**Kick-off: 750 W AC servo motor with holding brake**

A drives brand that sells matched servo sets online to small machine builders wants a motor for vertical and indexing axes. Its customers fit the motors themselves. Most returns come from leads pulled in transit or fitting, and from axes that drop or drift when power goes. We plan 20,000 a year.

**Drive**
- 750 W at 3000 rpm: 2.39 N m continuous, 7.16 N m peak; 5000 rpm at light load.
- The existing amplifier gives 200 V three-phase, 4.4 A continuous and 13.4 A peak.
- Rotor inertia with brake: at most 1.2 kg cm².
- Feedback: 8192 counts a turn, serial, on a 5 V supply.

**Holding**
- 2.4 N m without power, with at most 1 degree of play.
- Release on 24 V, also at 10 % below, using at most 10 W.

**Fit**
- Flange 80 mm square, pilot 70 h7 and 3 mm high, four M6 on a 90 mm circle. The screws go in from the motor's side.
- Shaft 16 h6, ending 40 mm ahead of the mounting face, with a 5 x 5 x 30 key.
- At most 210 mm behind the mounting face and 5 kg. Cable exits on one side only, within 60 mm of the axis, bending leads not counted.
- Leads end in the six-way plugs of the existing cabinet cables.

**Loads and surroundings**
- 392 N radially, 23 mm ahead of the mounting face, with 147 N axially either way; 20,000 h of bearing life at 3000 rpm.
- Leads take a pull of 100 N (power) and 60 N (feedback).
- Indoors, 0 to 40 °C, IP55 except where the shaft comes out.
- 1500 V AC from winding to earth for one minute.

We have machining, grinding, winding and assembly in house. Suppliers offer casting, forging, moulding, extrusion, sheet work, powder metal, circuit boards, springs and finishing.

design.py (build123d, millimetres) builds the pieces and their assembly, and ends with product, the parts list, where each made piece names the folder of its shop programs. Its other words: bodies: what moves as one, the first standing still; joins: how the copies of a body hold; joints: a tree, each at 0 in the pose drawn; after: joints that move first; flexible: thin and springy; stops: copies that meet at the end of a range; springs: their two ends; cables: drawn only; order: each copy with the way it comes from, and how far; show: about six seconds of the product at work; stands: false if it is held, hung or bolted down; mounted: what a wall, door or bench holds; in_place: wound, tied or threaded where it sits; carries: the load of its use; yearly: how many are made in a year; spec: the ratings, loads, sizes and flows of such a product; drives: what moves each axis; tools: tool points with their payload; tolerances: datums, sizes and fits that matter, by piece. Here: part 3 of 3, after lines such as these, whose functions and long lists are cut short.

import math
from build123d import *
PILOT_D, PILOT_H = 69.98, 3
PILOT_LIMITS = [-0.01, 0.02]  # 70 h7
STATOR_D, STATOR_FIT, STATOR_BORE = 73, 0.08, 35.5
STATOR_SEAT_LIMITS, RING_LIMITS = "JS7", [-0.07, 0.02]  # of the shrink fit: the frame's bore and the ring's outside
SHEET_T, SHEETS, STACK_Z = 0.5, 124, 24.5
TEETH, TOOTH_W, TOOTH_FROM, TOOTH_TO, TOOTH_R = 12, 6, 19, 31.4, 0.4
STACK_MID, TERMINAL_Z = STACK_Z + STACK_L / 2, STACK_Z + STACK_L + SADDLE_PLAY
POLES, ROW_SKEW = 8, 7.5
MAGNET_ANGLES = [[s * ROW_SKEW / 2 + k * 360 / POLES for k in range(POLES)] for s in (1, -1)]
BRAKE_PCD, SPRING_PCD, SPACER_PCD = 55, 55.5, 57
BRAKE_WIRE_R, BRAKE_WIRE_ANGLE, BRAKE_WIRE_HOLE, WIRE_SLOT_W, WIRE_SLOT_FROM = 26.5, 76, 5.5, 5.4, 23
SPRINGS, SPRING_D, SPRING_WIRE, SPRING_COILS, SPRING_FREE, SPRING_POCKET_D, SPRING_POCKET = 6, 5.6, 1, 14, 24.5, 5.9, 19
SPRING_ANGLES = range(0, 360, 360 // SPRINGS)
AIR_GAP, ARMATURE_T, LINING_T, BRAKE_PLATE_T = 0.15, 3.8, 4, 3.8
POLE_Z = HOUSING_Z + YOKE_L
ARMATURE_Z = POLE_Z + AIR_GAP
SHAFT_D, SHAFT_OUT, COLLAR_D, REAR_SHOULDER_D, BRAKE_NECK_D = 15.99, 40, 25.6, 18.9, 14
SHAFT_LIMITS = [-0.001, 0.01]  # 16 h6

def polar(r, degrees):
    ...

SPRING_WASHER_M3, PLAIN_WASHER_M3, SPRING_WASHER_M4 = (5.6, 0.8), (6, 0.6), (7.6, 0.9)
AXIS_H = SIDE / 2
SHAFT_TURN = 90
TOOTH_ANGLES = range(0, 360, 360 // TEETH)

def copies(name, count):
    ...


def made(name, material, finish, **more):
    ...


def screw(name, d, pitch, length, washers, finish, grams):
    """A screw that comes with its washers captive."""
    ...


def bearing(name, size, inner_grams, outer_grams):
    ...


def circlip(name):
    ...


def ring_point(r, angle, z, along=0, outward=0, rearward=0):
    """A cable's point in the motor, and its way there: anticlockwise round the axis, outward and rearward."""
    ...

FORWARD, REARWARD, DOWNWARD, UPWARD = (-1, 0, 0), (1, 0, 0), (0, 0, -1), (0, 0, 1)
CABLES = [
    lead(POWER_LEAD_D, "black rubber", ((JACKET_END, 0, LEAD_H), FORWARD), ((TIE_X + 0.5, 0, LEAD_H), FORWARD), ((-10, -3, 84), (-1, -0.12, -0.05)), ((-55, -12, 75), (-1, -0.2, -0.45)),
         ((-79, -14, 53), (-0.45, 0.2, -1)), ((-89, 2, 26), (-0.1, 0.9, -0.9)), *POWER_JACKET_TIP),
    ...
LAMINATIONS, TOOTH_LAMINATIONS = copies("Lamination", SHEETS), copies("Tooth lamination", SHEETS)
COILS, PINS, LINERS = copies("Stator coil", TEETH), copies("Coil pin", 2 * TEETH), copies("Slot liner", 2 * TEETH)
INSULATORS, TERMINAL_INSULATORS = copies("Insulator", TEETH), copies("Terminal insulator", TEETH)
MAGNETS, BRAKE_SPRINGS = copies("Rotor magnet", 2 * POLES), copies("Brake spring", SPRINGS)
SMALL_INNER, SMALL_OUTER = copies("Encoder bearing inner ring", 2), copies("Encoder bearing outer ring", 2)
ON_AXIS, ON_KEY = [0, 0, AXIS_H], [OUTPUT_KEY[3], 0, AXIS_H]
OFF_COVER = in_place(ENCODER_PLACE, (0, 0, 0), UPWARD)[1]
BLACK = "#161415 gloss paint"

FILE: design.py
def put(names, way=REARWARD, travel=30):
    return {"put": [names] if isinstance(names, str) else list(names), "from": list(way), "travel": travel}


def radially(name, angle, travel=10):
    return put(name, (0, *polar(1, angle)), travel)


product = {
    "name": "AC servo motor 750 W with brake and encoder",
    "yearly": 20000,
    "pieces": {
        **made("Frame", "aluminium A380", BLACK),
        **made("Rear bracket", "aluminium A380", BLACK),
        **made("Brake housing", "aluminium A380", BLACK),
        **made("Encoder cover", "aluminium A380", BLACK),
        **made("Bearing retainer", "steel DC01", "zinc steel"),
        **made("Lamination", "electrical steel M400-50A", "grey steel"),
        **made("Tooth lamination", "electrical steel M400-50A", "grey steel"),
        **made("Slot liner", "PET", "#e8e2cf plastic", flexible=True),
        **made("Insulator", "PBT-GF30 V0", "#e9e4d4 plastic"),
        **made("Terminal insulator", "PBT-GF30 V0", "#e9e4d4 plastic"),
        **made("Connection board", "FR4", "green"),
        **made("Shaft", "steel C45", "bright steel"),
        **made("Rotor core", "sintered steel", "grey steel"),
        **made("Balance ring", "aluminium 6061-T6", "aluminium"),
        **made("Brake yoke", "sintered steel", "grey steel"),  # soft magnetic iron powder
        **made("Brake bobbin", "PBT-GF30 V0", "#e9e4d4 plastic"),
        **made("Brake spring", "spring steel", "bright steel"),
        **made("Armature", "mild steel S235", "grey steel"),
        **made("Friction disc", "bakelite", "#5a4630 plastic"),  # resin-bonded holding-brake lining, static friction 0.35 and 0.25 at the least
        **made("Brake spacer", "stainless steel 303", "stainless steel"),
        **made("Brake plate", "mild steel S235", "grey steel"),
        **made("Brake hub", "sintered steel", "grey steel"),
        **made("Encoder leaf", "stainless spring steel 301", "stainless steel", flexible=True),
        **made("Encoder housing", "aluminium A380", "aluminium"),
        **made("Encoder shaft", "stainless steel 303", "stainless steel"),
        **made("Bearing spacer", "aluminium 6061-T6", "aluminium"),
        **made("Detector board", "FR4", "green"),
        **made("Dust ring", "PBT-GF30", "black plastic"),
        **made("Encoder board", "FR4", "green"),
        **made("Power seal", "rubber NBR", "black rubber"),  # both seals are 60 Shore A
        **made("Power outlet", "PBT-GF30 V0", "black plastic"),
        **made("Encoder seal", "rubber NBR", "black rubber"),
        **made("Encoder outlet", "PBT-GF30 V0", "black plastic"),
        "Stator coil": {"bought": "self-bonding enamelled copper winding wire 0.8, 42 turns of the motor winding, 200 V 4.4 A", "material": "copper", "finish": "copper", "grams": 30},
        "Brake coil": {"bought": "enamelled copper winding wire 0.236, 1560 turns, brake coil 24 V 7.7 W", "material": "copper", "finish": "copper", "grams": 76},
        "Brake socket": {"bought": "2-way keyed socket, 1.25 pitch, 125 V 1 A, 125 C", "material": "PA6", "finish": "#efe6cf plastic", "grams": 0.1},
        "Brake plug": {"bought": "2-way keyed plug, 1.25 pitch, 125 V 1 A, 125 C", "material": "PA6", "finish": "white plastic", "grams": 0.05},
        "Wire sleeve": {"bought": "silicone-glass insulating sleeve, bore 4.5, 6 long", "material": "silicone", "finish": "#d8b23a plastic"},
        "Coil pin": {"bought": "knurled solder pin 1 x 8, tinned brass", "material": "brass", "finish": "tin"},
        "Rotor magnet": {"bought": "NdFeB N42SH arc magnet R17 x R14 x 30.8, 38 degrees", "material": "NdFeB", "finish": "nickel", "grams": 7.1},  # magnetised on the rotor
        "Magnet tape": {"bought": "glass banding tape 0.25, resin-impregnated", "material": "glass fibre", "finish": "#c9b56a plastic", "grams": 3},
        **bearing("Front bearing", "6204-2RZ, 20 x 47 x 14", 50, 56),
        **bearing("Rear bearing", "6202-2RZ, 15 x 35 x 11", 21, 24),
        **bearing("Encoder bearing", "686-2RZ, 6 x 13 x 5", 1.2, 1.5),
        "Wave washer": {"bought": "wave spring washer for bearing 6202, 34.6 x 29 x 0.4, free height 3, 60 N at 1.7", "material": "spring steel", "finish": "bright steel", "grams": 0.878, "flexible": True},
        "Encoder wave washer": {"bought": "wave spring washer for bearing 686, 12.8 x 10.6 x 0.15, free height 1.6, 10 N at 1", "material": "spring steel", "finish": "bright steel", "grams": 0.048, "flexible": True},
        "Front circlip": circlip("DIN 471 20 x 1.2, groove 19 x 1.3"),
        "Encoder circlip": circlip("without lugs (snap ring) DIN 9925 6 x 0.7, groove 5.7 x 0.8"),
        "Output key": {"bought": "parallel key DIN6885 A 5 x 5 x 30, steel C45", "material": "steel C45", "finish": "bright steel"},
        "Core key": {"bought": "parallel key DIN6885 A 3 x 3 x 36, steel C45", "material": "steel C45", "finish": "bright steel"},
        "Hub key": {"bought": "parallel key DIN6885 A 4 x 4 x 8, steel C45", "material": "steel C45", "finish": "bright steel"},
        "Detector dowel": {"bought": "ISO2338 2.5x6"},
        "O-ring": {"bought": "ORING 67x1.5"},
        # Screws without a spring washer are set with thread-locking compound.
        "Retainer screw": {"bought": "ISO10642 M3x10"},
        "Housing screw": {"bought": "ISO4762 M3x35"},
        "Plate screw": {"bought": "ISO10642 M3x20"},
        "Brake screw": {"bought": "ISO7380 M4x35"},
        "Centre screw": {"bought": "ISO4762 M3x30"},

        "Tab screw": {"bought": "ISO7045 M2x6"},
        "Detector screw": {"bought": "ISO7045 M2x4"},
        "Board screw": {"bought": "ISO7045 M2x16"},
        "Bracket screw": screw("socket cap screw M4 x 12 with captive spring washer", 4, 0.7, 12, [SPRING_WASHER_M4], "blackened steel", 2.4),
        "Cover screw": screw("cross-recessed pan head screw M3 x 30 with captive spring washer", 3, 0.5, 30, [SPRING_WASHER_M3], "#55504a nickel", 1.9),
        "Earth screw": screw("cross-recessed pan head screw M3 x 8 with captive spring washer", 3, 0.5, 8, [SPRING_WASHER_M3], "nickel", 0.9),
        "Foot screw": screw("cross-recessed pan head screw M3 x 8 with captive washers", 3, 0.5, 8, [PLAIN_WASHER_M3, SPRING_WASHER_M3], "nickel", 1),
        "Power outlet screw": screw("cross-recessed pan head screw M3 x 14 with captive washers", 3, 0.5, 14, [PLAIN_WASHER_M3, SPRING_WASHER_M3], "nickel", 1.3),
        "Encoder outlet screw": screw("cross-recessed pan head screw M3 x 10 with captive washers", 3, 0.5, 10, [PLAIN_WASHER_M3, SPRING_WASHER_M3], "nickel", 1.1),
        "Earth terminal": {"bought": "crimp ring terminal M3, uninsulated, 0.5-1.5 mm2", "material": "copper, tinned", "finish": "tin", "grams": 0.42},
        "Code disc": {"bought": "chrome-on-glass encoder disc 34 x 10 x 1 for the iC-PT3348, 2048 lines with index and pole tracks", "material": "glass", "finish": "clear", "grams": 2.1},
        "Emitter LED": {"bought": "collimated point-source infrared LED 3 mm, 850 nm, 20 mA", "material": "epoxy", "finish": "clear", "grams": 0.1},
        "Board header": {"bought": "stacking pin header 2x4, 1.27 mm pitch", "material": "brass", "finish": "gold", "grams": 0.2},
        "Board socket": {"bought": "Molex Pico-Lock 6-way side-entry socket 504050-0691, 105 C", "material": "PA6", "finish": "black plastic", "grams": 0.2},
        "Board plug": {"bought": "Molex Pico-Lock 6-way latching plug 504051-0601, 105 C", "material": "PA6", "finish": "black plastic", "grams": 0.1},
        "Power collar": {"bought": "two-ear crimp collar, strain relief for a 7 mm lead, 150 N", "material": "steel DC01", "finish": "zinc steel", "grams": 0.4},
        "Encoder collar": {"bought": "hexagon crimp ferrule, strain relief for a 5.6 mm lead, 80 N", "material": "brass", "finish": "tin", "grams": 0.4},
        "Shrink sleeve": {"bought": "heat-shrink sleeve 9.5 / 4.8, 15 long", "material": "polyolefin", "finish": "black plastic", "grams": 0.2},
        "Cable tie": {"bought": "cable tie 2.5 x 100, nylon, 80 N", "material": "pa66", "finish": "#d9cfa6 plastic", "grams": 0.3, "flexible": True},
        "Power plug": {"bought": "6-way power plug, 6.35 pitch, latching, 600 V 15 A", "material": "PA6", "finish": "#efe9d8 plastic", "grams": 8},
        "Encoder plug": {"bought": "6-way shielded encoder plug, latching, 30 V 1 A", "material": "PBT", "finish": "black plastic", "grams": 12},
    },
    "bodies": {
        "stator": ["Frame-1"],
        "rotor": ["Shaft-1", "Output key-1", "Core key-1", *copies("Balance ring", 2), *copies("Rotor core", 2), *MAGNETS, "Magnet tape-1", "Front bearing inner ring-1", "Front circlip-1",
                  "Rear bearing inner ring-1", "Friction disc-1", "Brake hub-1", "Hub key-1", "Encoder shaft-1", "Centre screw-1", *SMALL_INNER, "Encoder circlip-1", "Code disc-1"],
        "armature": ["Armature-1"],
    },  # the friction disc floats on its spline, and is counted with the rotor
    "joins": [
        *[[a, b, "glue"] for stack in (LAMINATIONS, TOOTH_LAMINATIONS) for a, b in zip(stack, stack[1:])],  # bonding varnish
        *[[star, ring, "press"] for star, ring in zip(TOOTH_LAMINATIONS, LAMINATIONS)],
        *[[name, "Frame-1", "press"] for name in LAMINATIONS],  # the frame is shrunk on over heat-curing epoxy, which also beds the lugs in their flutes
        *[[name, insulators[k], "tie"] for k, name in enumerate(COILS) for insulators in (INSULATORS, TERMINAL_INSULATORS)],
        *[[name, other, "glue"] for k, name in enumerate(LINERS) for other in (COILS[k // 2], INSULATORS[k // 2])],  # impregnating varnish
        *[[name, TERMINAL_INSULATORS[k // 2], "press"] for k, name in enumerate(PINS)],
        *[[name, COILS[k // 2], "solder"] for k, name in enumerate(PINS)],
        *[[name, "Connection board-1", "solder"] for name in PINS],
        *[[name, "Shaft-1", "press"] for name in (*copies("Balance ring", 2), "Front bearing inner ring-1", "Rear bearing inner ring-1", "Brake hub-1", "Output key-1", "Core key-1", "Hub key-1")],
        *[[name, "Shaft-1", "glue"] for name in copies("Rotor core", 2)],  # retaining compound
        *[[name, f"Rotor core-{k // POLES + 1}", "glue"] for k, name in enumerate(MAGNETS)],
        *[["Magnet tape-1", name, "glue"] for name in MAGNETS],
        ["Rear bracket-1", "Frame-1", "glue"], ["Power seal-1", "Frame-1", "glue"], ["Encoder seal-1", "Encoder cover-1", "glue"], ["Wire sleeve-1", "Rear bracket-1", "glue"],  # liquid sealant
        ["Front circlip-1", "Shaft-1", "snap"], ["Encoder circlip-1", "Encoder shaft-1", "snap"],
        ["Brake coil-1", "Brake bobbin-1", "tie"], ["Brake socket-1", "Brake coil-1", "solder"], ["Brake bobbin-1", "Brake yoke-1", "glue"],  # potted, up to the socket's mouth
        *[[name, "Encoder shaft-1", "glue"] for name in SMALL_INNER],  # retaining compound, which sets under the wave washer's preload
        *[[name, "Encoder housing-1", "glue"] for name in SMALL_OUTER],
        ["Code disc-1", "Encoder shaft-1", "glue"],  # centred on its track; elastic UV adhesive on the seat's face only
        *[[name, "Encoder housing-1", "press"] for name in copies("Detector dowel", 2)],
        ["Board header-1", "Detector board-1", "solder"],
        *[[name, "Encoder board-1", "solder"] for name in ("Board header-1", "Emitter LED-1", "Board socket-1")],
        ["Board plug-1", "Board socket-1", "press"], ["Brake plug-1", "Brake socket-1", "press"],
    ],
    "joints": [
        {"name": "shaft", "type": "hinge", "on": "stator", "moves": "rotor", "at": ON_AXIS, "axis": FORWARD, "after": {"brake": AIR_GAP}},
        {"name": "brake", "type": "slide", "on": "stator", "moves": "armature", "at": [ARMATURE_Z, 0, AXIS_H], "axis": FORWARD, "range": [0, AIR_GAP]},
    ],
    "stops": [{"joint": "brake", "at": 0, "between": ["Armature-1", "Friction disc-1"]}, {"joint": "brake", "at": AIR_GAP, "between": ["Armature-1", "Brake yoke-1"]}],
    "springs": [{"copy": name, "from": ["stator", ring_point(SPRING_PCD / 2, a, POLE_Z - SPRING_POCKET)[0]], "to": ["armature", ring_point(SPRING_PCD / 2, a, ARMATURE_Z)[0]]}
                for name, a in zip(BRAKE_SPRINGS, SPRING_ANGLES)],
    # 168 turns a phase give 0.59 N m/A when warm, and leave voltage for 5000 rpm at light load; the speed listed is the rated one.
    # Six springs of 40 N on two faces at a radius of 23 hold 3.9 N m, and 2.8 at the lining's least friction.
    # Hot and at 21.6 V the coil pulls 420 N; it opens the brake until wear has widened the gap to 0.29.
    "drives": [{"joint": "shaft", "by": [COILS[0], MAGNETS[0]], "rated": 2.39, "peak": 7.16, "speed": 3000 * 6, "brake": True}],
    "tools": [{"on": "Shaft-1", "at": ON_KEY, "payload_kg": 40}],
    "cables": CABLES,
    "order": [
        put("Frame-1"),
        # each coil is wound on a mandrel, over its insulators and in its open liners, and baked; the liners are then folded shut
        *[{"group": f"pole {k + 1}", "steps": [put(INSULATORS[k]), put(LINERS[2 * k:2 * k + 2], travel=5), put(TERMINAL_INSULATORS[k], travel=5), put(PINS[2 * k:2 * k + 2], travel=5),
                                               {"put": [COILS[k]], "in_place": "wound"}]} for k in range(TEETH)],
        {"group": "star", "steps": [
            *[put(name, travel=5) for name in TOOTH_LAMINATIONS], *[radially(f"@pole {k + 1}", a, 16) for k, a in enumerate(TOOTH_ANGLES)], put("Connection board-1", travel=10)]},
        {"group": "stator", "steps": [*[put(name, travel=5) for name in LAMINATIONS], put("@star", travel=75)]},
        put("@stator", travel=100),
        {"group": "rotor", "steps": [
            put("Shaft-1"), put("Balance ring-1", travel=140), radially("Core key-1", SHAFT_TURN + 90), put("Rotor core-1", travel=140), put("Rotor core-2", travel=110),
            *[radially(name, SHAFT_TURN + a) for name, a in zip(MAGNETS, MAGNET_ANGLES[0] + MAGNET_ANGLES[1])],
            put("Balance ring-2", travel=80), {"put": ["Magnet tape-1"], "in_place": "wound"},
            put(["Front bearing inner ring-1", "Front bearing outer ring-1"], FORWARD, 60), put("Front circlip-1", FORWARD, 45),
            put(["Rear bearing inner ring-1", "Rear bearing outer ring-1"], travel=65), radially("Hub key-1", SHAFT_TURN + 90)]},
        put("@rotor", FORWARD, 165),
        put("Bearing retainer-1", FORWARD, 45), put(copies("Retainer screw", 3), FORWARD, 15),
        {"group": "bracket", "steps": [
            put("Rear bracket-1"), put("O-ring-1", travel=10), put("Wire sleeve-1", travel=15), put("Wave washer-1", FORWARD, 20),
            put("Earth terminal-1", FORWARD, 15), put("Earth screw-1", FORWARD, 15)]},
        put("@bracket", travel=65), put(copies("Bracket screw", 4), travel=20),
        {"group": "brake coil", "steps": [put("Brake bobbin-1"), {"put": ["Brake coil-1"], "in_place": "wound"}, radially("Brake socket-1", BRAKE_WIRE_ANGLE)]},
        {"group": "brake magnet", "steps": [put("Brake yoke-1"), put("@brake coil")]},
        put("@brake magnet", travel=50), put(copies("Brake screw", 3), travel=45), radially("Brake plug-1", BRAKE_WIRE_ANGLE),
        # the disc finds the hub's spline while it is still free; the plate's screws then squeeze the springs
        put(BRAKE_SPRINGS, travel=25), put(copies("Brake spacer", 3), travel=10), put("Armature-1", travel=20), put("Brake hub-1", travel=20),
        put("Friction disc-1", travel=15), put("Brake plate-1", travel=15), put(copies("Plate screw", 3), travel=25),
        put("Brake housing-1", travel=50), put(copies("Housing screw", 4), travel=55), put("O-ring-2", travel=10),
        {"group": "encoder board", "steps": [put("Encoder board-1"), put("Emitter LED-1", FORWARD, 10), put("Board socket-1", travel=10)]},
        {"group": "encoder", "steps": [
            put("Encoder housing-1"), put([SMALL_INNER[1], SMALL_OUTER[1]], FORWARD, 20), put("Bearing spacer-1", FORWARD, 15), put("Encoder wave washer-1", FORWARD, 15),
            put([SMALL_INNER[0], SMALL_OUTER[0]], FORWARD, 15), put(copies("Detector dowel", 2), travel=10),
            put("Detector board-1", travel=10), put("Board header-1", travel=10), put(copies("Detector screw", 2), travel=10),
            put("Encoder shaft-1", travel=30), put("Encoder circlip-1", FORWARD, 10), put("Code disc-1", travel=15), put("Dust ring-1", travel=20),
            put("@encoder board", travel=15), put(copies("Board screw", 2), travel=20), put("Encoder leaf-1", FORWARD, 15), put(copies("Tab screw", 2), FORWARD, 10)]},
        # direct current in the winding holds the rotor at a pole while the encoder's shaft is set to it and clamped
        put("@encoder", travel=15), put(copies("Foot screw", 2), travel=40), put("Centre screw-1", travel=45),
        put("Board plug-1", UPWARD, 10), put("Encoder cover-1", travel=40), put(copies("Cover screw", 4), travel=45),
        put("Power seal-1", UPWARD, 10), put("Power collar-1", UPWARD, 10), put("Power outlet-1", UPWARD, 15), put(copies("Power outlet screw", 2), UPWARD, 20),
        put("Encoder seal-1", OFF_COVER, 10), put("Encoder collar-1", OFF_COVER, 10), put("Encoder outlet-1", OFF_COVER, 15), put(copies("Encoder outlet screw", 2), OFF_COVER, 20),
        {"put": ["Cable tie-1"], "in_place": "tied"}, put(["Shrink sleeve-1", "Power plug-1", "Encoder plug-1"], UPWARD, 20), radially("Output key-1", SHAFT_TURN + 90),
    ],  # seals, collars and outlets are threaded on their leads beforehand; phases and earth are wired, and the brake's plug passed through, before the bracket closes
    "show": [{"move": {"brake": AIR_GAP}, "seconds": 0.4}, {"move": {"shaft": 1080}, "seconds": 2.6}, {"move": {"shaft": 990}, "seconds": 0.6},
             {"move": {"shaft": 900}, "seconds": 0.6}, {"move": {"shaft": 0}, "seconds": 2}, {"move": {"brake": 0}, "seconds": 0.4}],
    "tolerances": {
        "Frame": {"features": [{"at": [STATOR_D / 2, 0, STACK_MID], "size": STATOR_SEAT_LIMITS}, {"at": [PILOT_D / 2, 0, -PILOT_H / 2], "size": PILOT_LIMITS}]},
        "Lamination": {"features": [{"at": [(STATOR_D + STATOR_FIT) / 2, 0, SHEET_T / 2], "size": RING_LIMITS}]},
        "Shaft": {"features": [{"at": [SHAFT_D / 2, 0, -SHAFT_OUT / 2], "size": SHAFT_LIMITS}]},
    },
    "carries": [{"on": ["Shaft-1"], "newtons": 392}],
    "stands": False, "mounted": ["Frame-1"],
    # IP55 holds everywhere but at the shaft, which has no oil seal in this model
    "spec": {"grams": 4300, "volts": 200, "watts": 750, "ip": 55, "mates": [["Frame-1", "PCD 90"]],
             "loads": [{"on": "Shaft-1", "newtons": 392, "way": DOWNWARD, "at": ON_KEY},
                       {"on": "Shaft-1", "newtons": 147, "way": REARWARD, "at": [-SHAFT_OUT, 0, AXIS_H]}, {"joint": "shaft", "newton_metres": 7.16}]},
}
